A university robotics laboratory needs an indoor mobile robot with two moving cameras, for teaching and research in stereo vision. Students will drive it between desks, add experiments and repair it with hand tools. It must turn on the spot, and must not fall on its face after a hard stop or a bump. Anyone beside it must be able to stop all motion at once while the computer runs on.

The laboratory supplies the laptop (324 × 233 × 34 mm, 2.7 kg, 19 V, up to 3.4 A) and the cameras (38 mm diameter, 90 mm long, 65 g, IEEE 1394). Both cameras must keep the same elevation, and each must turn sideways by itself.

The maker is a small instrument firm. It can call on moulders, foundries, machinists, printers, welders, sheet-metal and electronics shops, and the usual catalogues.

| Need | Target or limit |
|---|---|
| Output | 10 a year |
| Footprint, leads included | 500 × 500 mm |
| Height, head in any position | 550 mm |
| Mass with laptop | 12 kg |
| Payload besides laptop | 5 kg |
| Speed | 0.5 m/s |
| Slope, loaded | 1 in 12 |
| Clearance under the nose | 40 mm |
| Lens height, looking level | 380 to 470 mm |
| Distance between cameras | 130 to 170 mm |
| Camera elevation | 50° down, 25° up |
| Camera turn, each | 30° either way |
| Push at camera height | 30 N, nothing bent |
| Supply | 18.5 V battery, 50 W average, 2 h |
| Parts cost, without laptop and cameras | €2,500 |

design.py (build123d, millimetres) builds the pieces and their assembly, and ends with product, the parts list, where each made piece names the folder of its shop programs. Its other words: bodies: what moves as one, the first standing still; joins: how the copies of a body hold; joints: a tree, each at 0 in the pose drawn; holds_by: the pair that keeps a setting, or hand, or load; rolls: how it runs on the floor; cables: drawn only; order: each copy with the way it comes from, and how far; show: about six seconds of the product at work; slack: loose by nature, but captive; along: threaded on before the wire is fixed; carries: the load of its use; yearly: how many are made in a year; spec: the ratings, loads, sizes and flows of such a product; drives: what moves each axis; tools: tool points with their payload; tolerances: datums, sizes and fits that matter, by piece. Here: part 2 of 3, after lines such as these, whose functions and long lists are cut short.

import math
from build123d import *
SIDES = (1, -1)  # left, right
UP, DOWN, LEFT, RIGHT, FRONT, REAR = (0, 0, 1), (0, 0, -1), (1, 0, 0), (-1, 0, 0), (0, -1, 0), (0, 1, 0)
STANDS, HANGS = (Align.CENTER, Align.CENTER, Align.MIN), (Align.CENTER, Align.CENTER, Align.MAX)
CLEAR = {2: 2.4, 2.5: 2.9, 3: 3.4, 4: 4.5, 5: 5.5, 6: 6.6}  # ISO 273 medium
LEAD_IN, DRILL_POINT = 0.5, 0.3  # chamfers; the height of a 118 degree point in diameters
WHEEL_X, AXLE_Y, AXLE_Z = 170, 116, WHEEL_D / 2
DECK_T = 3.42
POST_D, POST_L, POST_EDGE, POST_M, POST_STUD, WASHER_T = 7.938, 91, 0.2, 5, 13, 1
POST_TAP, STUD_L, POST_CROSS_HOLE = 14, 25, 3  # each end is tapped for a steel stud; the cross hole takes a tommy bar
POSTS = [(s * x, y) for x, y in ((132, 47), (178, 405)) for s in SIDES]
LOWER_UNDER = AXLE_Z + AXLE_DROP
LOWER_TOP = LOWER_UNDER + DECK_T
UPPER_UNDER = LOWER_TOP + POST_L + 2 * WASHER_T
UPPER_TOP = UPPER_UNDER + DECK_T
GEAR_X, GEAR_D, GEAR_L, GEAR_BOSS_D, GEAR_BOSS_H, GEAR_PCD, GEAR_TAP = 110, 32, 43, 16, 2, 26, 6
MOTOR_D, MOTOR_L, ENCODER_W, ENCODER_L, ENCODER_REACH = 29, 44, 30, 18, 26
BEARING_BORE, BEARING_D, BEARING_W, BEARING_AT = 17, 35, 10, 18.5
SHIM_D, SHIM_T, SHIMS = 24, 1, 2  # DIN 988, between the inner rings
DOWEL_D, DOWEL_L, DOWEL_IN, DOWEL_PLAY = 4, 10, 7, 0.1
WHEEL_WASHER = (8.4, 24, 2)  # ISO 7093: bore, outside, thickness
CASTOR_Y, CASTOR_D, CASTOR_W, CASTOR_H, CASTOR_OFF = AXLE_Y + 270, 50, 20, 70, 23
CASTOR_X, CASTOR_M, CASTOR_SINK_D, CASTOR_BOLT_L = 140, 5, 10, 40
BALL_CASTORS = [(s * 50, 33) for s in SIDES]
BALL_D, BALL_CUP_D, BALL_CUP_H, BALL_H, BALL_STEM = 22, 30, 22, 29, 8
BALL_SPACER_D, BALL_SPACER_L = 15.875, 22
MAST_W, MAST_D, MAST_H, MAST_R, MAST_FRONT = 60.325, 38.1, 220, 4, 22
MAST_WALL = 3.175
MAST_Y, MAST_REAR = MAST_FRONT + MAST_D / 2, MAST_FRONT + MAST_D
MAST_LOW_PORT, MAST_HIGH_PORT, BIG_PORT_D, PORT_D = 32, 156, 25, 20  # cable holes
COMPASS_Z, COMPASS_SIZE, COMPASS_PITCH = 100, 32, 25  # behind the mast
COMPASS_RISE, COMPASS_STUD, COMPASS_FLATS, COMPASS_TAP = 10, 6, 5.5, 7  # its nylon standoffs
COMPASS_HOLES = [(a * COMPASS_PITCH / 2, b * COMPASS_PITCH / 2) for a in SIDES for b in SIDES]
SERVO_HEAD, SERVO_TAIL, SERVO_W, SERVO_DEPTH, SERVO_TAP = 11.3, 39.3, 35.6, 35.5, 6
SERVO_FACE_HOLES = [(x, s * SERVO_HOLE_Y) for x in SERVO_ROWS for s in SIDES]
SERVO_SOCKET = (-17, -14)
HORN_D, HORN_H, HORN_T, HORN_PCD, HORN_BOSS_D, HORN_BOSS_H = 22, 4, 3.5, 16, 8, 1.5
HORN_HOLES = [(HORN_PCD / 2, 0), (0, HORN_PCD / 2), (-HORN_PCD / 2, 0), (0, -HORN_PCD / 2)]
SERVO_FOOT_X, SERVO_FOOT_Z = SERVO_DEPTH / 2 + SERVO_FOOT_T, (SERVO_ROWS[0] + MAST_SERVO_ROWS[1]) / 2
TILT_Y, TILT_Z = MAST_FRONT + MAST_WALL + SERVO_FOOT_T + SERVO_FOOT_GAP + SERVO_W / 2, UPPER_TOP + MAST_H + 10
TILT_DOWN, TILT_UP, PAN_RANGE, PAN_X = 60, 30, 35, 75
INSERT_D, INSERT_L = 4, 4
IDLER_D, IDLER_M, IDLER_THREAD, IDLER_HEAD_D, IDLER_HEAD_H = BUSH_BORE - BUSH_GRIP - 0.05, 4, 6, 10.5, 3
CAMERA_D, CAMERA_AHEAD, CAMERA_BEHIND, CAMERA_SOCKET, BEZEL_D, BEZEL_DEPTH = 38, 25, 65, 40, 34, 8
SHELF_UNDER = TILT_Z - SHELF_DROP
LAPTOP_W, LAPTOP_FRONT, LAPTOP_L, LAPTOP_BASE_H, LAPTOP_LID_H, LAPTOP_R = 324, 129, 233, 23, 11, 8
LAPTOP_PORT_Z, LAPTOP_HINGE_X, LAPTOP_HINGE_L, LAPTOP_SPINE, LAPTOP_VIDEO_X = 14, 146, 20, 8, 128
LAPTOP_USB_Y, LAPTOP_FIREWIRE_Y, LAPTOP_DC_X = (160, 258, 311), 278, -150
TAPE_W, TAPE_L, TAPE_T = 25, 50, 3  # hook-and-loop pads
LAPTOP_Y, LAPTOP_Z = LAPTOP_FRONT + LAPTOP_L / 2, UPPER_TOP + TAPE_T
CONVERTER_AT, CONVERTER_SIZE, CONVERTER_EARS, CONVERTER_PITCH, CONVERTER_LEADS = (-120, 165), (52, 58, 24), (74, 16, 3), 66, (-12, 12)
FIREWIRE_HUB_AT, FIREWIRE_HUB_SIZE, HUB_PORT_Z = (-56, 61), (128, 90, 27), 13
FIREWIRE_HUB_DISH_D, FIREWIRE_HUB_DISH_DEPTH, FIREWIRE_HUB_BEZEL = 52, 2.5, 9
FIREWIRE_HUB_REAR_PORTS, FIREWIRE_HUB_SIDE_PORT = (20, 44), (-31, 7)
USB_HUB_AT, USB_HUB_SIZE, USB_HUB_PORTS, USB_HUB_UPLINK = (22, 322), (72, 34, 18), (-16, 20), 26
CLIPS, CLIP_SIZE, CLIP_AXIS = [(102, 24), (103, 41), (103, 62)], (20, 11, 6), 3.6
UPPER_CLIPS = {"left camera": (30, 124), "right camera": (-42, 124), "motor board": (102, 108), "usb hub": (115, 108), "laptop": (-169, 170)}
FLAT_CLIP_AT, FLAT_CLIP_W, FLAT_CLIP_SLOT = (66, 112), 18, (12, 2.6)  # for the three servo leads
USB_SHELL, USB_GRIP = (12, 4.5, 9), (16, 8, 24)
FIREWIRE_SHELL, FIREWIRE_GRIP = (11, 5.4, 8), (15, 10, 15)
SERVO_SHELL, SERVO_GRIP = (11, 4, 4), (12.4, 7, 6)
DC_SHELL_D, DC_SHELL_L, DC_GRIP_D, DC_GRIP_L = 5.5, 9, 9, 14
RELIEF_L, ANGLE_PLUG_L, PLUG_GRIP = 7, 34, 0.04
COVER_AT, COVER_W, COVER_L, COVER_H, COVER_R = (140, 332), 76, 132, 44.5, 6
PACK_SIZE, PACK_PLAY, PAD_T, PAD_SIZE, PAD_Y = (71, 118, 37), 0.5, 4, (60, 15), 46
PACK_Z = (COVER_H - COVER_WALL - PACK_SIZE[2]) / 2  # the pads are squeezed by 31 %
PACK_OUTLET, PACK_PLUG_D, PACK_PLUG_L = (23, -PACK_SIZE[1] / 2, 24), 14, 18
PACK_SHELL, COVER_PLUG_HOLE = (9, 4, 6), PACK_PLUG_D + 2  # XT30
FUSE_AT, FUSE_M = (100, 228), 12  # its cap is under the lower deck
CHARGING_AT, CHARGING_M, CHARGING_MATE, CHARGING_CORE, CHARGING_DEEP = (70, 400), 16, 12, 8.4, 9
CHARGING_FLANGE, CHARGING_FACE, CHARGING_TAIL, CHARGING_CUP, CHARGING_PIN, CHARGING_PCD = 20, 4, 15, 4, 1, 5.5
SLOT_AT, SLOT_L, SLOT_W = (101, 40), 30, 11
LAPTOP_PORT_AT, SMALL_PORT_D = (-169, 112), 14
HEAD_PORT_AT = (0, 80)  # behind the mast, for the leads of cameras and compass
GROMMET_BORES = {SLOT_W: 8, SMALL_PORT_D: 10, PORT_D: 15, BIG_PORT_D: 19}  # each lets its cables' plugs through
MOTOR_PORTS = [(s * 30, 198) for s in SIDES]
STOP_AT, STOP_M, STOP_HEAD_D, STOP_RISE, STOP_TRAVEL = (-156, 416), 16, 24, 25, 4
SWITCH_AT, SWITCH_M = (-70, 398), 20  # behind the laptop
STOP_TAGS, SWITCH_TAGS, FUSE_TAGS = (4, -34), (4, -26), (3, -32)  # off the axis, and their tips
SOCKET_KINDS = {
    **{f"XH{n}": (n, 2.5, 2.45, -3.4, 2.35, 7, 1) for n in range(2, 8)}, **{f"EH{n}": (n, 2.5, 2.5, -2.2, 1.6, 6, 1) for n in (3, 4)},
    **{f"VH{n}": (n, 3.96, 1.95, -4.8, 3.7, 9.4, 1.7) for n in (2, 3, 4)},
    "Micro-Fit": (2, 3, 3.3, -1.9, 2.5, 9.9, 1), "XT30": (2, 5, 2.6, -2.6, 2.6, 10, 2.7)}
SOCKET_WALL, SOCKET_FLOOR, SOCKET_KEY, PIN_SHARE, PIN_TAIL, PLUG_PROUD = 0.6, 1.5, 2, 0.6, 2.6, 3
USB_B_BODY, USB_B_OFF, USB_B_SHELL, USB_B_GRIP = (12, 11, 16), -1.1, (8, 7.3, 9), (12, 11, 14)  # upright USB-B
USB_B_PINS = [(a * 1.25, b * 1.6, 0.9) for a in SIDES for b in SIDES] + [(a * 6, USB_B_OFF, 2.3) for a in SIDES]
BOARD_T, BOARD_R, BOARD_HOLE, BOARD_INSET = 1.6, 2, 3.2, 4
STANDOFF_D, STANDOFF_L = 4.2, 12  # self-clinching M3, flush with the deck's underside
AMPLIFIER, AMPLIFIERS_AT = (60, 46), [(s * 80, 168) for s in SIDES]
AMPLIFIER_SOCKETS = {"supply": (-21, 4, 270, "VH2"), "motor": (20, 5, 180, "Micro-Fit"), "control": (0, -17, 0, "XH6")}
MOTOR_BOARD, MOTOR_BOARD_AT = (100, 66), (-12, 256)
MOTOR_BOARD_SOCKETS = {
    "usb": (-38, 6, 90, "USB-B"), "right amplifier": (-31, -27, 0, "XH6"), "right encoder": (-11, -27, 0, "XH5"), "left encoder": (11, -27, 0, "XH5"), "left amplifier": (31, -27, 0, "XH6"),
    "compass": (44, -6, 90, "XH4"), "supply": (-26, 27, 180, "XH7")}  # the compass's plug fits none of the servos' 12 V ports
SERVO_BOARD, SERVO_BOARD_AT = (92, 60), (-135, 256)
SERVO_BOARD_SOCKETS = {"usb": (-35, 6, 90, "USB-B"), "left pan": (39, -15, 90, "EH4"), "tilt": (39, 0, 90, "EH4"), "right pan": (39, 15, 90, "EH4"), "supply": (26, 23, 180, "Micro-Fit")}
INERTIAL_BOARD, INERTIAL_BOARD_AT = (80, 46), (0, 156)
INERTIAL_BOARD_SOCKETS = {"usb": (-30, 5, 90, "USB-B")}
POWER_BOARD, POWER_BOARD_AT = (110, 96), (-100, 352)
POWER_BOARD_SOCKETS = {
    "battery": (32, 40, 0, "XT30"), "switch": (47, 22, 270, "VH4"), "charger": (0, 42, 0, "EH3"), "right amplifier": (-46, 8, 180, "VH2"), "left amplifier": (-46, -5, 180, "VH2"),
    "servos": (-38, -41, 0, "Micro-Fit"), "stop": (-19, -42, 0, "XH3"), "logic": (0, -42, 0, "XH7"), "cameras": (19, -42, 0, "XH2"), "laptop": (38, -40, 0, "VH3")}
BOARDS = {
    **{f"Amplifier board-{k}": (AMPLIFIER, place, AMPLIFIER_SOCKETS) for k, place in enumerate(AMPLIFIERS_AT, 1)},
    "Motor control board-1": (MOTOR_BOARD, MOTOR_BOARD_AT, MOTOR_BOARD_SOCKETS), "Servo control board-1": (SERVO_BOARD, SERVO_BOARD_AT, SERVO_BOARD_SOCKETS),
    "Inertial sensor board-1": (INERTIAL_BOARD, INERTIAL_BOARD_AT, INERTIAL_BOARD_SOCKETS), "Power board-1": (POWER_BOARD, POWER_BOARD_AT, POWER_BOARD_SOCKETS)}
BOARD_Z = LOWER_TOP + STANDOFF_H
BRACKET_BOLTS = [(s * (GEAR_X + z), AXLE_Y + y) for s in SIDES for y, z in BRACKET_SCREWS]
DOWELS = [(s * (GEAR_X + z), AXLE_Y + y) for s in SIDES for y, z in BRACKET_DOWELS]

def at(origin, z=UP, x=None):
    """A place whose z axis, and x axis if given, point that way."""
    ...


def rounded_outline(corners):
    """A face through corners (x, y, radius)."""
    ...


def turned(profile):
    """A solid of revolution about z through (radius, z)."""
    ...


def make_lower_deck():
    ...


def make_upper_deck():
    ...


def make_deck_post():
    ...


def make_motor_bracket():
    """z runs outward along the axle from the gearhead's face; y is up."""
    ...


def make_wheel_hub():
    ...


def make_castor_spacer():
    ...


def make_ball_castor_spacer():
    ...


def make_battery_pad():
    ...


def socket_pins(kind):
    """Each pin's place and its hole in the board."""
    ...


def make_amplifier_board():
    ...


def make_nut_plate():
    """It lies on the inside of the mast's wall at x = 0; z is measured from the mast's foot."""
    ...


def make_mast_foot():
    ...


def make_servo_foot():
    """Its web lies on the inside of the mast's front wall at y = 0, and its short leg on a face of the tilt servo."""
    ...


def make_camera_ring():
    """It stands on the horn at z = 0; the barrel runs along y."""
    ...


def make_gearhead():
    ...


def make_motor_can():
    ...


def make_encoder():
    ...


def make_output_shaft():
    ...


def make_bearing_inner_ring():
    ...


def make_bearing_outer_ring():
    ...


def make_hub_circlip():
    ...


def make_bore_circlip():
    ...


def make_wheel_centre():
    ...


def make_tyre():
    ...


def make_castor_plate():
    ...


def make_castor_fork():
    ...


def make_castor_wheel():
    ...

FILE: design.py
def make_ball_castor_cup():
    r = BALL_CUP_D / 2
    with BuildPart() as cup:
        add(turned([(0, -BALL_CUP_H), (r - 3, -BALL_CUP_H), (r, 3 - BALL_CUP_H), (r, -2), (r - 2, 0), (2.5, 0), (2.5, BALL_STEM - LEAD_IN), (2, BALL_STEM), (0, BALL_STEM)]))
        with Locations((0, 0, BALL_D / 2 - BALL_H)):
            Sphere(BALL_D / 2 + 0.1, mode=Mode.SUBTRACT)
    return cup.part


def make_ball():
    with BuildPart() as ball:
        Sphere(BALL_D / 2)
    return ball.part


# ---------------------------------------------------------------- bought: head

def make_servo_case():
    half = SERVO_W / 2
    outline = [(-SERVO_TAIL, -half, 1), (SERVO_HEAD, -half, 7), (SERVO_HEAD, half, 7), (-SERVO_TAIL, half, 1)]
    with BuildPart() as case:
        with BuildSketch():
            add(rounded_outline(outline))
        extrude(amount=-SERVO_DEPTH)
        chamfer(case.edges().group_by(Axis.Z)[0] + case.edges().group_by(Axis.Z)[-1], 0.6)
        with BuildSketch(Plane.XY.offset(-9.4), Plane.XY.offset(9 - SERVO_DEPTH)):  # seams of the three-part case
            Rectangle(4 * SERVO_TAIL, 2 * SERVO_W)
            add(rounded_outline([(x - math.copysign(0.4, x), y - math.copysign(0.4, y), r) for x, y, r in outline]), mode=Mode.SUBTRACT)
        extrude(amount=0.4, mode=Mode.SUBTRACT)
        Cylinder(HORN_BOSS_D / 2 + 0.05, 10, align=HANGS, mode=Mode.SUBTRACT)  # output bearing
        with Locations(*SERVO_FACE_HOLES, *[at((x, y, -SERVO_DEPTH), DOWN) for x, y in SERVO_FACE_HOLES]):
            Hole(1.25, SERVO_TAP)  # M2.5
        with Locations(*[at((SERVO_SOCKET[0], s * half, SERVO_SOCKET[1]), (0, s, 0)) for s in SIDES]):
            Box(*SERVO_SHELL, align=HANGS, mode=Mode.SUBTRACT)  # bus sockets
        with Locations(at((0, 0, -SERVO_DEPTH), DOWN)):
            Hole(IDLER_M / 2, IDLER_THREAD + 1)  # M4 for an idler
            with Locations(*[(x, s * 10) for x in (4, -35) for s in SIDES]):
                Hole(2, 1.5)  # case screws
    return case.part


def make_servo_horn():
    boss, r = HORN_BOSS_D / 2, HORN_D / 2
    with BuildPart() as horn:
        add(turned([(0, -9.9), (boss, -9.9), (boss, HORN_H - HORN_T), (r, HORN_H - HORN_T), (r, HORN_H - 0.3), (r - 0.3, HORN_H), (boss, HORN_H), (boss, HORN_H + HORN_BOSS_H - 0.3), (boss - 0.3, HORN_H + HORN_BOSS_H), (0, HORN_H + HORN_BOSS_H)]))
        with Locations(*HORN_HOLES):
            Hole(1)  # M2
    return horn.part


def make_camera_body():
    """It looks along +z; its socket faces -y."""
    r = CAMERA_D / 2
    with BuildPart() as body:
        with Locations((0, 0, CAMERA_AHEAD)):
            Cylinder(r, CAMERA_AHEAD + CAMERA_BEHIND, align=HANGS)
        fillet(body.edges().group_by(Axis.Z)[0], 3)
        fillet(body.edges().group_by(Axis.Z)[-1], 1)
        with BuildSketch(Plane.XY.offset(CAMERA_AHEAD - 14)):  # seam of the iris ring
            Circle(r)
            Circle(r - 0.4, mode=Mode.SUBTRACT)
        extrude(amount=0.5, mode=Mode.SUBTRACT)
        with Locations((0, 0, CAMERA_AHEAD)):
            Hole(BEZEL_D / 2, BEZEL_DEPTH)
        with Locations(at((0, -r, -CAMERA_SOCKET), FRONT)):
            Box(*FIREWIRE_SHELL, align=HANGS, mode=Mode.SUBTRACT)
    return body.part


def make_camera_lens():
    r, floor = BEZEL_D / 2, CAMERA_AHEAD - BEZEL_DEPTH
    with BuildPart() as lens:
        with BuildSketch(Plane.XZ):
            with BuildLine():
                Polyline((0, floor + 5), (0, floor), (r, floor), (r, CAMERA_AHEAD - 0.5), (r - 2, CAMERA_AHEAD - 0.5), (8, floor + 4), (7, floor + 3))
                RadiusArc((7, floor + 3), (0, floor + 5), -14)
            make_face()
        revolve(axis=Axis.Z)
    return lens.part


def make_compass():
    with BuildPart() as module:
        with BuildSketch():
            RectangleRounded(COMPASS_SIZE, COMPASS_SIZE, 1.5)
            with Locations(*COMPASS_HOLES):
                Circle(BOARD_HOLE / 2, mode=Mode.SUBTRACT)
        extrude(amount=BOARD_T)
        with Locations((-4, -3, BOARD_T), (5, -3, BOARD_T)):
            Box(5, 6, 1.5, align=STANDS)  # field sensors
        with Locations((0, -10, BOARD_T)):
            Box(7, 1.5, 4, align=STANDS)  # the third, on edge, reads along the robot, since the board stands upright
        with Locations((0, 11, BOARD_T)):
            Box(11, 8, 4, align=STANDS)  # four-way socket
    return module.part


# ---------------------------------------------------------------- bought: computer, hubs, plugs

LAPTOP_HINGES = [(s * LAPTOP_HINGE_X, 6 - LAPTOP_L / 2, LAPTOP_BASE_H + 4) for s in SIDES]


def make_laptop_base():
    with BuildPart() as base:
        with BuildSketch():
            RectangleRounded(LAPTOP_W, LAPTOP_L, LAPTOP_R)
        extrude(amount=LAPTOP_BASE_H)
        chamfer(base.edges().group_by(Axis.Z)[0], 4)
        chamfer(base.edges().group_by(Axis.Z)[-1], 0.8)
        with Locations(*[at((LAPTOP_W / 2, y - LAPTOP_Y, LAPTOP_PORT_Z), LEFT) for y in LAPTOP_USB_Y]):
            Box(*USB_SHELL, align=HANGS, mode=Mode.SUBTRACT)
        with Locations(at((LAPTOP_W / 2, LAPTOP_FIREWIRE_Y - LAPTOP_Y, LAPTOP_PORT_Z), LEFT)):
            Box(*FIREWIRE_SHELL, align=HANGS, mode=Mode.SUBTRACT)
        with Locations(at((LAPTOP_W / 2, 208 - LAPTOP_Y, LAPTOP_PORT_Z), LEFT)):
            with GridLocations(5, 0, 11, 1):
                Box(2.5, 10, 2, align=HANGS, mode=Mode.SUBTRACT)  # fan outlet
        with Locations(at((0, -LAPTOP_L / 2, LAPTOP_PORT_Z), FRONT)):
            with Locations((LAPTOP_DC_X, 0)):
                Hole(DC_SHELL_D / 2, DC_SHELL_L)
            with Locations((LAPTOP_VIDEO_X, -2)):
                Box(32, 13, 5, align=HANGS, mode=Mode.SUBTRACT)
            with Locations((-105, 0), (85, 0)):
                Box(0.8, LAPTOP_BASE_H + 6, 0.8, align=HANGS, mode=Mode.SUBTRACT)  # seams of its own battery
        with BuildSketch(Plane.YZ):  # spine between the hinges
            with Locations(((LAPTOP_SPINE - LAPTOP_L) / 2, LAPTOP_BASE_H + 4)):
                RectangleRounded(LAPTOP_SPINE, LAPTOP_LID_H + 2, 3)
        extrude(amount=LAPTOP_HINGE_X - LAPTOP_HINGE_L / 2 - 1, both=True)
    return base.part


def make_laptop_lid():
    with BuildPart() as lid:
        with BuildSketch(Plane.XY.offset(LAPTOP_BASE_H)):
            RectangleRounded(LAPTOP_W, LAPTOP_L, LAPTOP_R)
        extrude(amount=LAPTOP_LID_H)
        fillet(lid.edges().group_by(Axis.Z)[-1], 4)
        chamfer(lid.edges().group_by(Axis.Z)[0], 0.8)
        with Locations(*LAPTOP_HINGES):
            Box(LAPTOP_HINGE_L + 1, 14, 2 * LAPTOP_LID_H, mode=Mode.SUBTRACT)
        with Locations((0, -LAPTOP_L / 2, LAPTOP_BASE_H)):
            Box(2 * LAPTOP_HINGE_X, 2 * LAPTOP_SPINE + 1, LAPTOP_LID_H, align=STANDS, mode=Mode.SUBTRACT)
    return lid.part


def make_laptop_hinge_cap():
    with BuildPart() as hinge:
        with Locations((0, 0, -4)):
            Box(LAPTOP_HINGE_L, 12, LAPTOP_LID_H - 0.5, align=STANDS)
        fillet(hinge.edges().filter_by(Axis.X).group_by(Axis.Z)[-1], 4.5)
    return hinge.part


def make_laptop_video_socket():
    with BuildPart() as socket:
        with BuildSketch():
            add(rounded_outline([(-8, -4, 1.5), (8, -4, 1.5), (9.5, 4, 1.5), (-9.5, 4, 1.5)]))  # DE-15
        extrude(amount=5)
        with Locations((0, 0, 5)):
            with GridLocations(2.3, 2, 5, 3):
                Hole(0.5, 3)
    return socket.part


def make_firewire_hub():
    w, l, h = FIREWIRE_HUB_SIZE
    with BuildPart() as hub:
        with BuildSketch():
            RectangleRounded(w, l, 8)
        extrude(amount=h)
        fillet(hub.edges().group_by(Axis.Z)[-1], 7)
        fillet(hub.edges().group_by(Axis.Z)[0], 2)
        with BuildSketch(Plane.XY.offset(17)):  # seam of the two shells
            RectangleRounded(w + 2, l + 2, 8)
            RectangleRounded(w - 1.2, l - 1.2, 7.4, mode=Mode.SUBTRACT)
        extrude(amount=0.8, mode=Mode.SUBTRACT)
        with BuildSketch(Plane.XZ.offset(l / 2 - FIREWIRE_HUB_BEZEL)):  # seam of the front bezel
            with Locations((0, h / 2 + 1)):
                Rectangle(w + 2, h)
            add(rounded_outline([(0.6 - w / 2, 0, 0), (w / 2 - 0.6, 0, 0), (w / 2 - 0.6, h - 0.6, 6.4), (0.6 - w / 2, h - 0.6, 6.4)]), mode=Mode.SUBTRACT)
        extrude(amount=0.8, mode=Mode.SUBTRACT)
        with Locations((0, 0, h)):  # round dish in the top
            Cone(FIREWIRE_HUB_DISH_D / 2 - 8, FIREWIRE_HUB_DISH_D / 2, FIREWIRE_HUB_DISH_DEPTH, align=HANGS, mode=Mode.SUBTRACT)
        with BuildSketch(Plane.XZ.offset(l / 2)):  # sunk strip for its lamps
            with Locations((4, 9)):
                SlotOverall(84, 4)
        extrude(amount=-1.5, mode=Mode.SUBTRACT)
        with Locations(*[at((x, l / 2, HUB_PORT_Z), REAR) for x in FIREWIRE_HUB_REAR_PORTS], at((w / 2, *FIREWIRE_HUB_SIDE_PORT), LEFT)):
            Box(*FIREWIRE_SHELL, align=HANGS, mode=Mode.SUBTRACT)
        with Locations(at((-w / 2, *FIREWIRE_HUB_SIDE_PORT), RIGHT)):
            Hole(DC_SHELL_D / 2, DC_SHELL_L)
    return hub.part


def make_usb_hub():
    w, l, h = USB_HUB_SIZE
    with BuildPart() as hub:
        Box(w, l, h, align=STANDS)
        fillet(hub.edges(), 3)
        with Locations(*[at((x, l / 2, h / 2), REAR) for x in USB_HUB_PORTS]):
            Box(*USB_SHELL, align=HANGS, mode=Mode.SUBTRACT)
        with Locations(at((USB_HUB_UPLINK, -l / 2, h / 2), FRONT)):
            Box(*USB_B_SHELL, align=HANGS, mode=Mode.SUBTRACT)
    return hub.part


def make_converter():
    """A potted module in a finned case; its base lies on z = 0, and its two leads leave at -y."""
    w, l, h = CONVERTER_SIZE
    with BuildPart() as converter:
        with BuildSketch():
            RectangleRounded(w, l, 3)
        extrude(amount=h)
        with BuildSketch():
            RectangleRounded(*CONVERTER_EARS[:2], 4)
            with GridLocations(CONVERTER_PITCH, 0, 2, 1):
                Circle(CLEAR[4] / 2, mode=Mode.SUBTRACT)
        extrude(amount=CONVERTER_EARS[2])
        with BuildSketch(Plane.XY.offset(h)):
            with GridLocations(5.5, 0, 8, 1):
                Rectangle(3.5, l)
        extrude(amount=-4, mode=Mode.SUBTRACT)
    return converter.part


def make_plug(shell, grip, relief=RELIEF_L):
    """The socket's mouth is at z = 0; the lead leaves along +z."""
    with BuildPart() as plug:
        Box(*grip, align=STANDS)
        fillet(plug.edges().filter_by(Axis.Z), grip[1] / 4)
        Box(shell[0], shell[1] + PLUG_GRIP, shell[2], align=HANGS)
        if relief:
            with Locations((0, 0, grip[2])):
                Cone(3.5, 2.5, relief, align=STANDS)
    return plug.part


def make_angle_plug():
    """A FireWire plug whose lead leaves along +x."""
    with BuildPart() as plug:
        with Locations((ANGLE_PLUG_L / 2 - 9, 0, 0)):
            Box(ANGLE_PLUG_L, 10, 16, align=STANDS)
        fillet(plug.edges().filter_by(Axis.X), 2.5)
        Box(FIREWIRE_SHELL[0], FIREWIRE_SHELL[1] + PLUG_GRIP, FIREWIRE_SHELL[2], align=HANGS)
    return plug.part


def make_dc_plug():
    shell = (DC_SHELL_D + PLUG_GRIP) / 2
    with BuildPart() as plug:
        add(turned([(0, -DC_SHELL_L), (shell, -DC_SHELL_L), (shell, 0), (DC_GRIP_D / 2, 0), (DC_GRIP_D / 2, DC_GRIP_L), (3.2, DC_GRIP_L + 1), (2.4, DC_GRIP_L + RELIEF_L), (0, DC_GRIP_L + RELIEF_L)]))
    return plug.part


def make_tape():
    with BuildPart() as tape:
        Box(TAPE_L, TAPE_W, TAPE_T, align=STANDS)
    return tape.part


def make_cable_clip():
    with BuildPart() as clip:
        Box(*CLIP_SIZE, align=STANDS)
        fillet(clip.edges().filter_by(Axis.X).group_by(Axis.Z)[-1], 2.5)
        with Locations(at((0, 0, CLIP_AXIS), LEFT)):
            Hole(2)
        with Locations((0, 0, CLIP_AXIS)):
            Box(CLIP_SIZE[0], 2.6, CLIP_SIZE[2], align=STANDS, mode=Mode.SUBTRACT)
    return clip.part


def make_flat_clip():
    """A finger, open at one side, presses the leads onto the base."""
    with BuildPart() as clip:
        Box(CLIP_SIZE[0], FLAT_CLIP_W, CLIP_SIZE[2], align=STANDS)
        fillet(clip.edges().filter_by(Axis.X).group_by(Axis.Z)[-1], 1)
        with Locations((0, 0, CLIP_AXIS)):
            Box(CLIP_SIZE[0], *FLAT_CLIP_SLOT, mode=Mode.SUBTRACT)
            Box(CLIP_SIZE[0], FLAT_CLIP_W, 1.5, align=(Align.CENTER, Align.MIN, Align.CENTER), mode=Mode.SUBTRACT)
    return clip.part


def make_grommet(hole, panel, stretch=0):
    """The panel lies from z = 0 down, between the flange and the smaller lip that is pushed through; stretch draws it out to an oval along x."""
    outline = lambda d: SlotOverall(d + stretch, d) if stretch else Circle(d / 2)
    with BuildPart() as grommet:
        with BuildSketch():
            outline(hole + 4)
        extrude(amount=1.5)
        with BuildSketch():
            outline(hole)
        extrude(amount=-panel)
        with BuildSketch(Plane.XY.offset(-panel)):
            outline(hole + 2)
        extrude(amount=-1.5)
        with BuildSketch():
            outline(GROMMET_BORES[hole])
        extrude(amount=panel + 2, both=True, mode=Mode.SUBTRACT)
        fillet(grommet.edges().group_by(Axis.Z)[0] + grommet.edges().group_by(Axis.Z)[-1], 0.7)
    return grommet.part


# ---------------------------------------------------------------- bought: supply and switches

def make_battery():
    with BuildPart() as pack:
        Box(*PACK_SIZE, align=STANDS)
        fillet(pack.edges(), 4)
        with Locations(at(PACK_OUTLET, FRONT)):
            Box(*PACK_SHELL, align=HANGS, mode=Mode.SUBTRACT)
    return pack.part


def make_battery_plug():
    with BuildPart() as plug:
        Cylinder(PACK_PLUG_D / 2, PACK_PLUG_L, align=STANDS)
        fillet(plug.edges().group_by(Axis.Z)[-1], 2)
        Box(PACK_SHELL[0], PACK_SHELL[1] + PLUG_GRIP, PACK_SHELL[2], align=HANGS)
        with Locations(*[(x, y) for x, y, _ in socket_pins("XT30")]):
            Hole(1.3)  # each pole's wire and contact run through as one conductor
    return plug.part


def make_fuse_holder():
    with BuildPart() as holder:
        add(turned([(0, -26), (5, -26), (5, -10), (FUSE_M / 2, -10), (FUSE_M / 2, 0), (8, 0), (8, 3), (7, 4), (4, 4), (4, -2), (2.6, -2), (2.6, -20), (0, -20)]))
        with Locations(*[(0, s * FUSE_TAGS[0], -26) for s in SIDES]):
            Box(4.8, 0.8, -26 - FUSE_TAGS[1], align=HANGS)  # tags
    return holder.part


def make_fuse_cap():
    with BuildPart() as cap:
        add(turned([(0, -20), (2.5, -20), (2.5, -1), (4, -1), (4, 4), (6.5, 4), (6.5, 10), (5.5, 11), (0, 11)]))  # with the 5 x 20 fuse in it
        with PolarLocations(6.8, 12):
            with Locations((0, 0, 4)):
                Cylinder(0.8, 7, align=STANDS, mode=Mode.SUBTRACT)
    return cap.part


def make_charging_shell():
    with BuildPart() as shell:
        Cylinder(CHARGING_M / 2, CHARGING_TAIL, align=HANGS)
        Cylinder(CHARGING_FLANGE / 2, CHARGING_FACE, align=STANDS)
        chamfer(shell.edges().group_by(Axis.Z)[-1], 0.4)
        Hole(CHARGING_MATE / 2)  # M12 x 1 for the plug
    return shell.part


def make_charging_insert():
    with BuildPart() as insert:
        with Locations((0, 0, -CHARGING_TAIL)):
            Cylinder(CHARGING_MATE / 2, CHARGING_TAIL + CHARGING_FACE - CHARGING_DEEP, align=STANDS)
            Cylinder(CHARGING_CORE / 2, CHARGING_TAIL + CHARGING_FACE - 0.5, align=STANDS)
        with Locations((0, CHARGING_CORE / 2, CHARGING_FACE)):
            Box(0.9, 0.7, CHARGING_DEEP, align=HANGS, mode=Mode.SUBTRACT)  # keyway
        with PolarLocations(CHARGING_PCD / 2, 4, 45):
            Hole(CHARGING_PIN / 2 + 0.2)
    return insert.part


def make_charging_contacts():
    with BuildPart() as contacts:
        with BuildSketch(Plane.XY.offset(-CHARGING_TAIL - CHARGING_CUP)):
            with PolarLocations(CHARGING_PCD / 2, 4, 45):
                Circle(CHARGING_PIN / 2 + 0.2)
        extrude(amount=CHARGING_CUP + CHARGING_TAIL + CHARGING_FACE - 0.8)
        with Locations((0, 0, CHARGING_FACE)):
            with PolarLocations(CHARGING_PCD / 2, 4, 45):
                Hole(CHARGING_PIN / 2 + 0.02, CHARGING_DEEP)
    return contacts.part


def make_panel_nut(m, flats, height):
    with BuildPart() as nut:
        with BuildSketch():
            RegularPolygon(flats / 2, 6, major_radius=False, rotation=30)
            Circle(m / 2, mode=Mode.SUBTRACT)
        extrude(amount=height)
    return nut.part


def make_stop_body():
    with BuildPart() as body:
        add(turned([(0, -28), (7.5, -28), (7.5, -12), (STOP_M / 2, -12), (STOP_M / 2, 0), (10, 0), (10, 4), (9, 5), (6.7, 5), (6.7, -STOP_TRAVEL), (0, -STOP_TRAVEL)]))
        with Locations(*[(s * STOP_TAGS[0], 0, -28) for s in SIDES]):
            Box(0.5, 2.8, -28 - STOP_TAGS[1], align=HANGS)  # tags of the opening contact
    return body.part


def make_stop_head():
    with BuildPart() as head:
        with Locations((0, 0, STOP_RISE)):
            Cylinder(STOP_HEAD_D / 2, 12, align=HANGS)
        fillet(head.edges().group_by(Axis.Z)[-1], 5)
        fillet(head.edges().group_by(Axis.Z)[0], 1)
        Cylinder(6.6, STOP_RISE - 6, align=STANDS)
    return head.part


def rocker_drum(play):
    """The rocker's drum and its two pivots, about x."""
    with BuildPart(mode=Mode.PRIVATE) as drum:
        Cylinder(6.5 + play, 10 + 2 * play, rotation=(0, 90, 0))
        Cylinder(1 + play, 14 + 2 * play, rotation=(0, 90, 0))
    return drum.part


def make_switch_body():
    with BuildPart() as body:
        add(turned([(0, -18), (9, -18), (9, -12), (SWITCH_M / 2, -12), (SWITCH_M / 2, 0), (12, 0), (12, 1), (11, 2), (0, 2)]))
        add(rocker_drum(0.05), mode=Mode.SUBTRACT)
        with Locations(*[(s * SWITCH_TAGS[0], 0, -18) for s in SIDES]):
            Box(0.8, 4.8, -18 - SWITCH_TAGS[1], align=HANGS)  # tags
    return body.part


def make_switch_rocker():
    with BuildPart() as rocker:
        add(rocker_drum(0))
        with BuildSketch(Plane.YZ):
            Polygon((-10, 2.5), (0, 2.5), (10, 6), (10, 10), (-10, 10), align=None)
        extrude(amount=10, both=True, mode=Mode.SUBTRACT)
    return rocker.part


def socket_shape(kind):
    """Length, depth and height of a socket's shell, and its middle behind the pins."""
    ways, pitch, end, front, back, height, _ = SOCKET_KINDS[kind]
    return (ways - 1) * pitch + 2 * end, back - front, height, (front + back) / 2


def make_socket(kind):
    length, depth, height, middle = socket_shape(kind)
    with BuildPart() as socket:
        with Locations((0, middle)):
            Box(length, depth, height, align=STANDS)
        with Locations((0, middle, SOCKET_FLOOR)):
            Box(length - 2 * SOCKET_WALL, depth - 2 * SOCKET_WALL, height, align=STANDS, mode=Mode.SUBTRACT)
            Box(SOCKET_KEY + 0.2, depth, height, align=(Align.CENTER, Align.MIN, Align.MIN), mode=Mode.SUBTRACT)  # keyway
        for x, y, hole in socket_pins(kind):
            with Locations((x, y, -PIN_TAIL)):
                Box(PIN_SHARE * hole, PIN_SHARE * hole, PIN_TAIL + height - 1, align=STANDS)
    return socket.part


def make_board_plug(kind):
    """As it sits in its socket; the lead leaves at the top."""
    length, depth, height, middle = socket_shape(kind)
    with BuildPart() as plug:
        with Locations((0, middle, SOCKET_FLOOR)):
            Box(length - 2 * SOCKET_WALL, depth - 2 * SOCKET_WALL + PLUG_GRIP, height + PLUG_PROUD - SOCKET_FLOOR, align=STANDS)
            Box(SOCKET_KEY, depth / 2, height - SOCKET_FLOOR, align=(Align.CENTER, Align.MIN, Align.MIN))  # key
        for x, y, hole in socket_pins(kind):
            with Locations((x, y)):
                Box(PIN_SHARE * hole, PIN_SHARE * hole, height, align=STANDS, mode=Mode.SUBTRACT)
    return plug.part


def make_usb_socket():
    with BuildPart() as socket:
        with Locations((0, USB_B_OFF)):
            Box(*USB_B_BODY, align=STANDS)
        with Locations((0, USB_B_OFF, USB_B_BODY[2])):
            Box(*USB_B_SHELL, align=HANGS, mode=Mode.SUBTRACT)
        for x, y, hole in USB_B_PINS:
            with Locations((x, y)):
                Box(PIN_SHARE * hole, PIN_SHARE * hole, PIN_TAIL, align=HANGS)
    return socket.part


# ---------------------------------------------------------------- bought: fasteners

CAP_HEADS = {2: (3.8, 2, 1.5), 3: (5.5, 3, 2.5), 6: (10, 6, 5)}  # ISO 4762: head, height, key
BUTTON_HEADS = {2.5: (4.7, 1.4, 1.5), 3: (5.7, 1.65, 2), 4: (7.6, 2.2, 2.5), 5: (9.5, 2.75, 3), 8: (14, 4.4, 5)}  # ISO 7380
LOCK_NUTS = {4: (7, 3.2, 5), 5: (8, 4.7, 6.2), 6: (10, 5.2, 7)}  # ISO 10511: flats, hexagon, height


def make_screw(heads, m, length):
    d, h, key = heads[m]
    crown = [(d / 2, 0.9 * h), (d / 2 - 0.1 * h, h)] if heads is CAP_HEADS else [(d / 2, 0.15 * h), (0.45 * d, 0.45 * h), (0.36 * d, 0.76 * h), (0.24 * d, h)]
    with BuildPart() as screw:
        add(turned([(0, -length), (0.38 * m, -length), (m / 2, 0.12 * m - length), (m / 2, 0), (d / 2, 0), *crown, (0, h)]))
        with BuildSketch(Plane.XY.offset(h)):
            RegularPolygon(key / 2, 6, major_radius=False)
        extrude(amount=-0.55 * h, mode=Mode.SUBTRACT)
    return screw.part


def make_castor_bolt():
    """Its countersunk head lies flush at z = 0."""
    m, r = CASTOR_M / 2, CASTOR_SINK_D / 2
    with BuildPart() as bolt:
        add(turned([(0, -CASTOR_BOLT_L), (m - LEAD_IN, -CASTOR_BOLT_L), (m, LEAD_IN - CASTOR_BOLT_L), (m, m - r), (r, 0), (0, 0)]))
        with BuildSketch():
            RegularPolygon(1.5, 6, major_radius=False)
        extrude(amount=-1.5, mode=Mode.SUBTRACT)
    return bolt.part


def make_set_screw():
    with BuildPart() as screw:
        add(turned([(0, -5), (1.5, -5), (2, -4.5), (2, 0), (0, 0)]))
        with BuildSketch():
            RegularPolygon(1, 6, major_radius=False)
        extrude(amount=-2, mode=Mode.SUBTRACT)
    return screw.part


def make_stud():
    with BuildPart() as stud:
        Cylinder(POST_M / 2, STUD_L, align=HANGS)
        chamfer(stud.edges().filter_by(GeomType.CIRCLE), LEAD_IN)
    return stud.part


def make_lock_nut(m):
    flats, hexagon, height = LOCK_NUTS[m]
    with BuildPart() as nut:
        with BuildSketch():
            RegularPolygon(flats / 2, 6, major_radius=False)
        extrude(amount=hexagon)
        with Locations((0, 0, hexagon)):
            Cone(0.47 * flats, 0.4 * flats, height - hexagon, align=STANDS)
        Hole(m / 2)
    return nut.part


def make_washer(bore, outside, thickness):
    with BuildPart() as washer:
        Cylinder(outside / 2, thickness, align=STANDS)
        Hole(bore / 2)
    return washer.part


def make_insert():
    with BuildPart() as insert:
        Cylinder(INSERT_D / 2, INSERT_L, align=HANGS)
        Hole(1.5)  # M3
    return insert.part


def make_dowel():
    with BuildPart() as dowel:
        Cylinder(DOWEL_D / 2, DOWEL_L, align=STANDS)
        chamfer(dowel.edges().filter_by(GeomType.CIRCLE), 0.4)
    return dowel.part


def make_board_standoff():
    with BuildPart() as standoff:
        Cylinder(STANDOFF_D / 2, STANDOFF_L, align=STANDS)
        Hole(1.5)  # M3
    return standoff.part


def make_compass_standoff():
    with BuildPart() as standoff:
        with BuildSketch():
            RegularPolygon(COMPASS_FLATS / 2, 6, major_radius=False, rotation=30)
        extrude(amount=COMPASS_RISE)
        with Locations((0, 0, COMPASS_RISE)):
            Hole(1.5, COMPASS_TAP)  # M3
        Cylinder(1.5, COMPASS_STUD, align=HANGS)
        chamfer(standoff.edges().group_by(Axis.Z)[0], 0.3)
    return standoff.part


# ---------------------------------------------------------------- places

def on_axle(side, out, turn=0):
    """On a wheel's axle, so far outward from the gearhead's face."""
    return at((side * (GEAR_X + out), AXLE_Y, AXLE_Z), (side, 0, 0), (0, side, 0)) * Rot(0, 0, turn)


def on_level(points, z, way=UP):
    return [at((x, y, z), way) for x, y in points]


def spot(place, x=0, y=0, z=0):
    return tuple((place * Pos(x, y, z)).position)


GEARMOTORS = [on_axle(s, 0, 90 - 90 * s) for s in SIDES]  # the plugs of both face the rear
CASTORS = [at((s * CASTOR_X, CASTOR_Y, CASTOR_H), UP, FRONT) for s in SIDES]
CASTOR_AXLES_AT = [(s * CASTOR_X, CASTOR_Y + CASTOR_OFF, CASTOR_D / 2) for s in SIDES]
BALLS_AT = [(x, y, LOWER_UNDER - BALL_SPACER_L - BALL_H + BALL_D / 2) for x, y in BALL_CASTORS]
TILT_AT = (0, TILT_Y, TILT_Z)
SERVOS = [at((SERVO_DEPTH / 2, TILT_Y, TILT_Z), LEFT, UP), *[at((s * PAN_X, TILT_Y, SHELF_UNDER), UP, (s, 0, 0)) for s in SIDES]]  # tilt, left pan, right pan

SERVO_FEET = [at((s * SERVO_FOOT_X, MAST_FRONT + MAST_WALL, TILT_Z + SERVO_FOOT_Z), (0, 0, -s), (-s, 0, 0)) for s in SIDES]
RINGS = [Pos(s * PAN_X, TILT_Y, SHELF_UNDER + HORN_H) for s in SIDES]
CAMERAS = [at((s * PAN_X, TILT_Y, TILT_Z), FRONT) for s in SIDES]
LAPTOP = Pos(0, LAPTOP_Y, LAPTOP_Z)
FIREWIRE_HUB = Pos(*FIREWIRE_HUB_AT, LOWER_TOP + TAPE_T)
USB_HUB = Pos(*USB_HUB_AT, LOWER_TOP + TAPE_T)
COVER = Pos(*COVER_AT, LOWER_TOP)
PACK = COVER * Pos(0, 0, PACK_Z)
PACK_PLUG = PACK * at(PACK_OUTLET, FRONT)
FUSE = at((*FUSE_AT, LOWER_UNDER), DOWN, REAR)
STOP, SWITCH, CHARGER = (Pos(*place, UPPER_TOP) for place in (STOP_AT, SWITCH_AT, CHARGING_AT))
CONVERTER = at((*CONVERTER_AT, UPPER_UNDER), DOWN)
COMPASS = at((0, MAST_REAR + COMPASS_RISE, UPPER_TOP + COMPASS_Z), REAR, LEFT)  # its socket faces down
CAMERA_PLUGS = [c * at((0, -CAMERA_D / 2, -CAMERA_SOCKET), FRONT) for c in CAMERAS]
HUB_PLUGS = [FIREWIRE_HUB * at((x, FIREWIRE_HUB_SIZE[1] / 2, HUB_PORT_Z), REAR) for x in reversed(FIREWIRE_HUB_REAR_PORTS)]
ANGLE_PLUG = FIREWIRE_HUB * at((FIREWIRE_HUB_SIZE[0] / 2, *FIREWIRE_HUB_SIDE_PORT), LEFT)
LAPTOP_PLUGS = [at((LAPTOP_W / 2, y, LAPTOP_Z + LAPTOP_PORT_Z), LEFT) for y in (*LAPTOP_USB_Y, LAPTOP_FIREWIRE_Y)]
USB_HUB_PLUGS = [USB_HUB * at((x, USB_HUB_SIZE[1] / 2, USB_HUB_SIZE[2] / 2), REAR) for x in USB_HUB_PORTS]
UPLINK_PLUG = USB_HUB * at((USB_HUB_UPLINK, -USB_HUB_SIZE[1] / 2, USB_HUB_SIZE[2] / 2), FRONT)
DC_PLUGS = [FIREWIRE_HUB * at((-FIREWIRE_HUB_SIZE[0] / 2, *FIREWIRE_HUB_SIDE_PORT), RIGHT), at((LAPTOP_DC_X, LAPTOP_FRONT, LAPTOP_Z + LAPTOP_PORT_Z), FRONT)]
SERVO_PLUGS = [servo * at((SERVO_SOCKET[0], s * SERVO_W / 2, SERVO_SOCKET[1]), (0, s, 0)) for servo, s in zip(SERVOS, (-1, -1, 1))]
SOCKETS = [(board, kind, Pos(*place, BOARD_Z + BOARD_T) * Pos(x, y) * Rot(0, 0, turn)) for board, (_, place, sockets) in BOARDS.items() for x, y, turn, kind in sockets.values()]
SOCKETS_AT = {kind: [place for _, other, place in SOCKETS if other == kind] for kind in (*SOCKET_KINDS, "USB-B")}
TAPES = [*[LAPTOP * Pos(a * 120, b * 80, -TAPE_T) for a in SIDES for b in SIDES], *[FIREWIRE_HUB * Pos(a * 30, 8, -TAPE_T) for a in SIDES], USB_HUB * Pos(0, 0, -TAPE_T)]

# ---------------------------------------------------------------- cables
# Rails, with the most that each takes from an empty pack of 15 V: 9.9 A in all
#   18.5 V, 10 A   battery plug > fuse holder > power board > main switch > power board
#   18.5 V         drives, through the power board's relay and its soft-start transistor: both amplifiers (each takes at most 1.3 A and gives its motor at most 12 V) and the servos' converter
#   12 V, 2.4 A    servos (2.1 A from the pack): converter behind the relay > servo control board > one bus lead to each servo (0.8 A at stall)
#   12 V, 0.4 A    cameras (0.35 A): converter > FireWire hub > each camera's data lead
#   5 V, 0.4 A     logic (0.15 A): converter > motor control board > encoders and compass; the inertial board lives on USB
#   19 V, 3.4 A    laptop (4.7 A): fused outlet of the power board > buck-boost converter under the upper deck > the laptop's inlet
#   21 V, 2 A      a charger for five lithium-ion cells > charging socket > 3 A fuse and blocking diode on the power board > pack; the socket is dead without it
# Drivers and inputs
#   drive motors   one amplifier each, by a two-core lead through the lower deck; two PWM lines, the way of travel and the current on a six-core lead to the motor control board
#   encoders       two quadrature counters on the motor control board, by a four-core lead through the same port
#   head servos    RS-485 from the servo control board, by leads through the deck's slot and up the mast; no joint has a brake
#   cameras        FireWire hub, by leads through the port behind the mast; the hub's uplink goes to the laptop
#   compass        I2C of the motor control board, by a lead through the same port
#   stop button    its opening contact feeds the relay's coil and the soft-start transistor's gate, and either alone cuts wheels and servos; the logic runs on,
#                  reads back relay and drive rail, and keeps them off after the button is let out, until the laptop starts the drives again
#   charger        a link in its plug holds the drives off, so that the robot can't leave on its lead
# Every lead between the decks is laid and clipped on the upper storey, and ends in a keyed plug that is reached through the open sides


def way(start, end):
    return tuple((Vector(end) - Vector(start)).normalized())


def laid(radius, *corners):
    """A cable that does not move: straight runs through corners, with bends of this radius."""
    points = [["base", corners[0], way(*corners[:2])]]
    for before, corner, after in zip(corners, corners[1:], corners[2:]):
        into, out = Vector(way(before, corner)), Vector(way(corner, after))
        back = radius * math.tan(math.radians(into.get_angle(out)) / 2)
        points += [["base", tuple(Vector(corner) - into * back), tuple(into)], ["base", tuple(Vector(corner) + out * back), tuple(out)]]
    return points + [["base", corners[-1], way(*corners[-2:])]]


def free(*points, body="base"):
    """A free curve through points; the first and the last only give its directions."""
    return [[body, here, way((0, 0, 0), Vector(way(before, here)) + Vector(way(here, after)))] for before, here, after in zip(points, points[1:], points[2:])]


def tail(plug, length, body="base", sense=1):
    """Where a lead leaves its plug, or with sense -1 enters it."""
    return [[body, spot(plug, z=length), way(spot(plug), spot(plug, z=sense))]]


def cable(d, colour, *runs):
    return {"d": d, "finish": f"{colour} plastic", "through": sum(runs, [])}


def socket(board_at, sockets, name, z=None, dx=0, dy=0):
    """On top of the plug in a board's socket, or at the height z over it."""
    x, y, _, kind = sockets[name]
    height = USB_B_BODY[2] + USB_B_GRIP[2] if kind == "USB-B" else socket_shape(kind)[2] + PLUG_PROUD
    return (board_at[0] + x + dx, board_at[1] + y + dy, z or BOARD_Z + BOARD_T + height)


def over(place, z):
    return (*place[:2], z)


def hop(d, colour, start, end, z, *by):
    """From socket to socket at the height z, by way of some places."""
    return cable(d, colour, laid(3.3 * d, start, *[over(p, z) for p in (start, *by, end)], end))


POWER, MOTORS, HEAD = ({name: socket(place, sockets, name) for name in sockets} for place, sockets in (
    (POWER_BOARD_AT, POWER_BOARD_SOCKETS), (MOTOR_BOARD_AT, MOTOR_BOARD_SOCKETS), (SERVO_BOARD_AT, SERVO_BOARD_SOCKETS)))
AMPLIFIERS = [{name: socket(place, AMPLIFIER_SOCKETS, name) for name in AMPLIFIER_SOCKETS} for place in AMPLIFIERS_AT]
FUSE_ENDS, SWITCH_ENDS, STOP_ENDS = ([spot(place, *(s * tags[0] * k for k in axis), tags[1]) for s in SIDES] for place, tags, axis in ((FUSE, FUSE_TAGS, (0, 1)), (SWITCH, SWITCH_TAGS, (1, 0)), (STOP, STOP_TAGS, (1, 0))))
CHARGER_END = spot(CHARGER, z=-CHARGING_TAIL - CHARGING_CUP)
CONVERTER_OUT, CONVERTER_IN = (spot(CONVERTER, x, -CONVERTER_SIZE[1] / 2, CONVERTER_SIZE[2] / 2) for x in CONVERTER_LEADS)
FIREWIRE_TAIL, USB_TAIL, DC_TAIL = FIREWIRE_GRIP[2] + RELIEF_L, USB_GRIP[2] + RELIEF_L, DC_GRIP_L + RELIEF_L
FOOT_PORT_Z, TOP_PORT_Z, CLIP_Z = UPPER_TOP + MAST_LOW_PORT, UPPER_TOP + MAST_HIGH_PORT, LOWER_TOP + CLIP_AXIS


def clipped(place, dx=0, reach=17):
    """Forward through a clip under the upper deck."""
    return [(place[0] + dx, place[1] + dy, UPPER_UNDER - CLIP_AXIS) for dy in (reach, -reach)]


def supply_cables():
    plus, minus = (socket(POWER_BOARD_AT, POWER_BOARD_SOCKETS, "battery", dx=2.5 * s) for s in SIDES)
    live, back = ([spot(PACK_PLUG, 2.5 * s, 0, z) for z in (-PACK_SHELL[2], reach)] for s, reach in zip(SIDES, (36, 28)))
    return [
        cable(2.6, "red", laid(9, *live, over(FUSE_ENDS[0], 150), FUSE_ENDS[0])),
        hop(2.6, "red", FUSE_ENDS[1], plus, 143, (84, 262), (84, 380), (60, 400), (-30, 400)),
        cable(2.6, "black", laid(9, *back, (100, 248, 135), (78, 268, 135), (78, 384, 135), (56, 405, 135), (-50, 405, 135), over(minus, 135), minus)),
        *[hop(2.6, "red", socket(POWER_BOARD_AT, POWER_BOARD_SOCKETS, "switch", dy=4 * s), end, 155 - 3 * s) for s, end in zip(SIDES, SWITCH_ENDS)],
        cable(4.5, "black", free(over(CHARGER_END, UPPER_TOP), CHARGER_END, (92, 408, 160), (150, 420, 174), (191, 421, 171), (178, 418, 141), (110, 416, 126), (60, 415, 126)),
              laid(15, (60, 415, 126), (-40, 415, 126), (-80, 415, 146), over(POWER["charger"], 146), POWER["charger"])),
        *[hop(1.6, "yellow", socket(POWER_BOARD_AT, POWER_BOARD_SOCKETS, "stop", dx=2.5 * s), end, 140) for s, end in zip(SIDES, STOP_ENDS)],
        hop(4.5, "red", POWER["left amplifier"], AMPLIFIERS[0]["supply"], 167, (-132, 216), (10, 216)),
        hop(4.5, "red", POWER["right amplifier"], AMPLIFIERS[1]["supply"], 150, (-160, 330), (-150, 216)),
        hop(4, "red", POWER["servos"], HEAD["supply"], 146),
        hop(4, "grey", POWER["logic"], MOTORS["supply"], 140)]


def drive_cables(k, s, side):
    motor, encoder = spot(GEARMOTORS[k], MOTOR_D / 2 + 3, 0, 6 - GEAR_L - MOTOR_L), spot(GEARMOTORS[k], ENCODER_REACH + 5, 0, -GEAR_L - MOTOR_L - ENCODER_L / 2)
    outer, inner = [(MOTOR_PORTS[k][0] + s * dx, MOTOR_PORTS[k][1]) for dx in (3, -3)]
    return [
        cable(4.5, "black", laid(15, AMPLIFIERS[k]["motor"], over(AMPLIFIERS[k]["motor"], 147), over(outer, 147), over(outer, AXLE_Z), (motor[0], 150, AXLE_Z), motor)),
        cable(4, "grey", laid(13, MOTORS[f"{side} encoder"], over(MOTORS[f"{side} encoder"], 136), over(inner, 136), over(inner, AXLE_Z), (encoder[0], 158, AXLE_Z), encoder)),
        hop(4.5, "grey", MOTORS[f"{side} amplifier"], AMPLIFIERS[k]["control"], 155, (s * 70, 190))]


def servo_lead(colour, name, slot_x, x, z, *to_servo):
    """From the servo control board through the deck's slot, in at the mast's foot and out at its top."""
    slot, level = (SLOT_AT[0] + slot_x, SLOT_AT[1] + z / 2), 178 + z
    return cable(2.6, colour, laid(9, HEAD[name], over(HEAD[name], level), (50 + x, 160, level), *clipped(FLAT_CLIP_AT, x), (slot[0] - 3, 62, level), over(slot, level), over(slot, UPPER_TOP + 6)),
                 free(over(slot, UPPER_TOP), (slot[0] - 3, 47 + z, 226), (68, 60 + z, 234 + z), (30, 76 + z, 233 + z), (x, 62, 233)),
                 laid(9, (x, MAST_REAR + 4, FOOT_PORT_Z + 5 + z / 2), (x, 44, FOOT_PORT_Z + 5 + z / 2), (x, 44, TOP_PORT_Z + z), (x, MAST_REAR + 4, TOP_PORT_Z + z)), *to_servo)


def pan_loop(k, s):
    """It hangs slack from the mast to the servo's underside, and curls up to the plug in front."""
    plug = spot(SERVO_PLUGS[k], z=SERVO_GRIP[2])
    return ([["base", (s * 22, 88, 346), way((0, 0, 0), (s * 4, 0, -1))]] + free((s * 50, 74, 342), (s * 48, 30, 354), (s * 44, 12, 361), (s * 46, 9, 378), plug, body="head")
            + tail(SERVO_PLUGS[k], SERVO_GRIP[2], "head", -1))


def camera_lead(k, s, side, *loop):
    """From the camera in a free loop to the port behind the mast, down through the deck, and round to the hub."""
    end, port, clip = spot(HUB_PLUGS[k], z=FIREWIRE_TAIL), (HEAD_PORT_AT[0] + 4.5 * s, HEAD_PORT_AT[1] + 3), UPPER_CLIPS[f"{side} camera"]
    return cable(3.5, "white", tail(CAMERA_PLUGS[k], FIREWIRE_TAIL, f"{side} camera"), free(spot(CAMERA_PLUGS[k], z=FIREWIRE_TAIL), *loop, over(port, UPPER_TOP)),
                 laid(12, over(port, UPPER_TOP + 3), over(port, 174), (clip[0] - 6 * s, port[1] + 6, 174), *reversed(clipped(clip, reach=22)), (end[0], 143, 150), (end[0], 143, end[2]), end))


CABLES = [
    *supply_cables(), *drive_cables(0, 1, "left"), *drive_cables(1, -1, "right"),
    servo_lead("#c0504a", "tilt", -8, 0, 3, laid(9, (0, MAST_REAR + 9, TOP_PORT_Z + 3), (0, 84, TOP_PORT_Z + 3), (*spot(SERVO_PLUGS[0])[:1], 84, spot(SERVO_PLUGS[0])[2]), spot(SERVO_PLUGS[0], z=SERVO_GRIP[2]))),
    servo_lead("black", "left pan", -4, 4, -0.5, pan_loop(1, 1)),
    servo_lead("black", "right pan", -10, -4, -3, pan_loop(2, -1)),
    cable(2.6, "grey", laid(9, spot(COMPASS, 0, 15, BOARD_T + 2), over(spot(COMPASS, 0, 15, BOARD_T + 2), 270), (-11, 75, 250), (-11, 75, 225), (-4, 76, 205), (-4, 76, 156), (46, 130, 160), over(MOTORS["compass"], 160), MOTORS["compass"])),
    camera_lead(0, 1, "left", (108, 91, 364), (143, 91, 320), (112, 86, 268), (56, 88, 230), (16, 85, 214)),
    camera_lead(1, -1, "right", (-66, 93, 342), (-34, 102, 328), (-6, 102, 344), (14, 92, 315), (6, 90, 262), (-3, 86, 222)),
    cable(3.5, "white", laid(12, spot(ANGLE_PLUG, ANGLE_PLUG_L - 9, 0, 8), spot(ANGLE_PLUG, ANGLE_PLUG_L + 6, 0, 8), over(spot(ANGLE_PLUG, ANGLE_PLUG_L + 6, 0, 8), 142), (2, 76, 165), (2, 76, UPPER_TOP + 12)),
          free((2, 76, 208), (18, 85, 228), (62, 95, 242), (116, 104, 250), (172, 119, 244), (212, 166, 227), (223, 208, 222), (217, 256, 218), (190, 290, 213)), tail(LAPTOP_PLUGS[3], FIREWIRE_TAIL, sense=-1)),
    cable(4, "black", laid(13, MOTORS["usb"], over(MOTORS["usb"], 187), *clipped(UPPER_CLIPS["motor board"]), (SLOT_AT[0] + 1, 62, 175), (SLOT_AT[0] + 1, SLOT_AT[1], 175), (SLOT_AT[0] + 1, SLOT_AT[1], UPPER_TOP + 1)),
          free((100, 30, 205), (111, 59, 214), (141, 88, 210), (180, 115, 203), (220, 150, 204), (229, 204, 209), (218, 244, 213), (190, 268, 213)), tail(LAPTOP_PLUGS[1], USB_TAIL, sense=-1)),
    cable(4, "black", laid(13, spot(UPLINK_PLUG, z=USB_B_GRIP[2]), spot(UPLINK_PLUG, z=USB_B_GRIP[2] + 14), (60, 250, 150), *clipped(UPPER_CLIPS["usb hub"]), (SLOT_AT[0] + 8, 62, 175), (SLOT_AT[0] + 8, SLOT_AT[1], 175), (SLOT_AT[0] + 8, SLOT_AT[1], UPPER_TOP + 1)),
          free((108, 30, 203), (121, 55, 208), (148, 79, 204), (186, 95, 201), (216, 108, 201), (220, 146, 208), (190, 170, 213)), tail(LAPTOP_PLUGS[0], USB_TAIL, sense=-1)),
    cable(4, "black", laid(13, spot(USB_HUB_PLUGS[0], z=USB_TAIL), spot(USB_HUB_PLUGS[0], z=USB_TAIL + 16), over(spot(USB_HUB_PLUGS[0], z=USB_TAIL + 16), 156), (-30, 296, 156), over(HEAD["usb"], 156), HEAD["usb"])),
    cable(4, "black", laid(13, spot(USB_HUB_PLUGS[1], z=USB_TAIL), spot(USB_HUB_PLUGS[1], z=USB_TAIL + 16), over(spot(USB_HUB_PLUGS[1], z=USB_TAIL + 16), 171), (42, 240, 171),
                           socket(INERTIAL_BOARD_AT, INERTIAL_BOARD_SOCKETS, "usb", 171), socket(INERTIAL_BOARD_AT, INERTIAL_BOARD_SOCKETS, "usb"))),
    cable(3.5, "black", laid(12, POWER["laptop"], over(POWER["laptop"], 176), (-120, 286, 176), (CONVERTER_IN[0], 225, CONVERTER_IN[2]), CONVERTER_IN)),
    cable(3.5, "black", laid(12, CONVERTER_OUT, (CONVERTER_OUT[0], 214, CONVERTER_OUT[2]), (LAPTOP_PORT_AT[0], 214, UPPER_UNDER - CLIP_AXIS), clipped(UPPER_CLIPS["laptop"])[1], (LAPTOP_PORT_AT[0], 132, 176),
                             over(LAPTOP_PORT_AT, 176), over(LAPTOP_PORT_AT, UPPER_TOP + 3)),
          free((-169, 112, 197), (-170, 112, 218), (-168, 98, 232), (-160, 83, 224), (-152, 92, 213), (-150, 112, 213)), tail(DC_PLUGS[1], DC_TAIL, sense=-1)),
    cable(4, "black", tail(DC_PLUGS[0], DC_TAIL), free((-138, 30, 112), (-160, 25, 124), (-158, 24, 142), (-128, 32, 147), (-100, 52, 138), (-10, 68, 135), (22, 56, 130), (40, 42, 110), (80, 24, 104)),
          laid(13, (84, CLIPS[0][1], CLIP_Z), (CLIPS[0][0] + 12, CLIPS[0][1], CLIP_Z)), free((118, 20, 104), (124, 40, 110), (116, 76, 112), (85, 89, 110), (59, 62, 108), (80, 36, 104)),
          laid(13, (88, CLIPS[1][1], CLIP_Z), (CLIPS[1][0] + 11, CLIPS[1][1], CLIP_Z)), free((116, 38, 104), (127, 62, 108), (118, 100, 122), (70, 130, 150)),
          laid(13, (70, 130, 150), (0, 200, 150), (-30, 270, 150), (-70, 296, 150), over(POWER["cameras"], 150), POWER["cameras"])),
]

if __name__ == "__main__":
    post, bracket, hub, castor_spacer, ball_spacer = make_deck_post(), make_motor_bracket(), make_wheel_hub(), make_castor_spacer(), make_ball_castor_spacer()
    foot, nut_plate, servo_foot, ring, pad, amplifier = make_mast_foot(), make_nut_plate(), make_servo_foot(), make_camera_ring(), make_battery_pad(), make_amplifier_board()
    gearhead, can, encoder, shaft, centre, tyre = make_gearhead(), make_motor_can(), make_encoder(), make_output_shaft(), make_wheel_centre(), make_tyre()
    inner_ring, outer_ring, cup, ball = make_bearing_inner_ring(), make_bearing_outer_ring(), make_ball_castor_cup(), make_ball()
    castor_plate, castor_fork, castor_wheel, castor_bolt = make_castor_plate(), make_castor_fork(), make_castor_wheel(), make_castor_bolt()
    hub_circlip, bore_circlip, shim, wheel_washer, stud = make_hub_circlip(), make_bore_circlip(), make_washer(BEARING_BORE + 0.1, SHIM_D, SHIM_T), make_washer(*WHEEL_WASHER), make_stud()
    case, horn, camera, lens, hinge = make_servo_case(), make_servo_horn(), make_camera_body(), make_camera_lens(), make_laptop_hinge_cap()
    firewire_plug, usb_plug, servo_plug, dc_plug = make_plug(FIREWIRE_SHELL, FIREWIRE_GRIP), make_plug(USB_SHELL, USB_GRIP), make_plug(SERVO_SHELL, SERVO_GRIP, 0), make_dc_plug()
    tape, clip, grommet, standoff, dowel, set_screw = make_tape(), make_cable_clip(), make_grommet(PORT_D, DECK_T), make_board_standoff(), make_dowel(), make_set_screw()
    cap = {size: make_screw(CAP_HEADS, *size) for size in ((2, 6), (2, 16), (3, 10), (3, 12), (6, 40))}
    button = {size: make_screw(BUTTON_HEADS, *size) for size in ((2.5, 6), (2.5, 8), (3, 8), (4, 12), (4, 14), (5, 12), (8, 16))}
    header, housing = ({kind: make(kind) for kind in SOCKET_KINDS} for make in (make_socket, make_board_plug))
    usb_socket, usb_b_plug = make_usb_socket(), make_plug(USB_B_SHELL, USB_B_GRIP, 0)
    nut = {m: make_lock_nut(m) for m in LOCK_NUTS}
    post_washer, insert, compass_standoff = make_washer(5.3, 10, WASHER_T), make_insert(), make_compass_standoff()
    assembly = Compound(children=[
        Pos(0, 0, LOWER_UNDER) * make_lower_deck(),  # Lower deck-1
        Pos(0, 0, UPPER_UNDER) * make_upper_deck(),  # Upper deck-1
        *[p * post for p in on_level(POSTS, (LOWER_TOP + UPPER_UNDER) / 2)],  # Deck post
        *[p * stud for p in on_level(POSTS, LOWER_TOP + WASHER_T - POST_STUD, DOWN) + on_level(POSTS, UPPER_UNDER - WASHER_T + POST_STUD)],  # Post stud 8.8, thread lock
        *[p * post_washer for z in (LOWER_UNDER - WASHER_T, LOWER_TOP, UPPER_UNDER - WASHER_T, UPPER_TOP) for p in on_level(POSTS, z)],  # Post washer
        *[p * nut[5] for p in on_level(POSTS, LOWER_UNDER - WASHER_T, DOWN) + on_level(POSTS, UPPER_TOP + WASHER_T)],  # Post nut
        *[on_axle(s, 0) * bracket for s in SIDES],  # Motor bracket
        *[p * dowel for p in on_level(DOWELS, LOWER_UNDER - DOWEL_IN)],  # Bracket dowel
        *[p * button[4, 12] for p in on_level(BRACKET_BOLTS, LOWER_TOP)],  # Bracket screw, thread lock
        *[p * gearhead for p in GEARMOTORS],  # Planetary gearhead
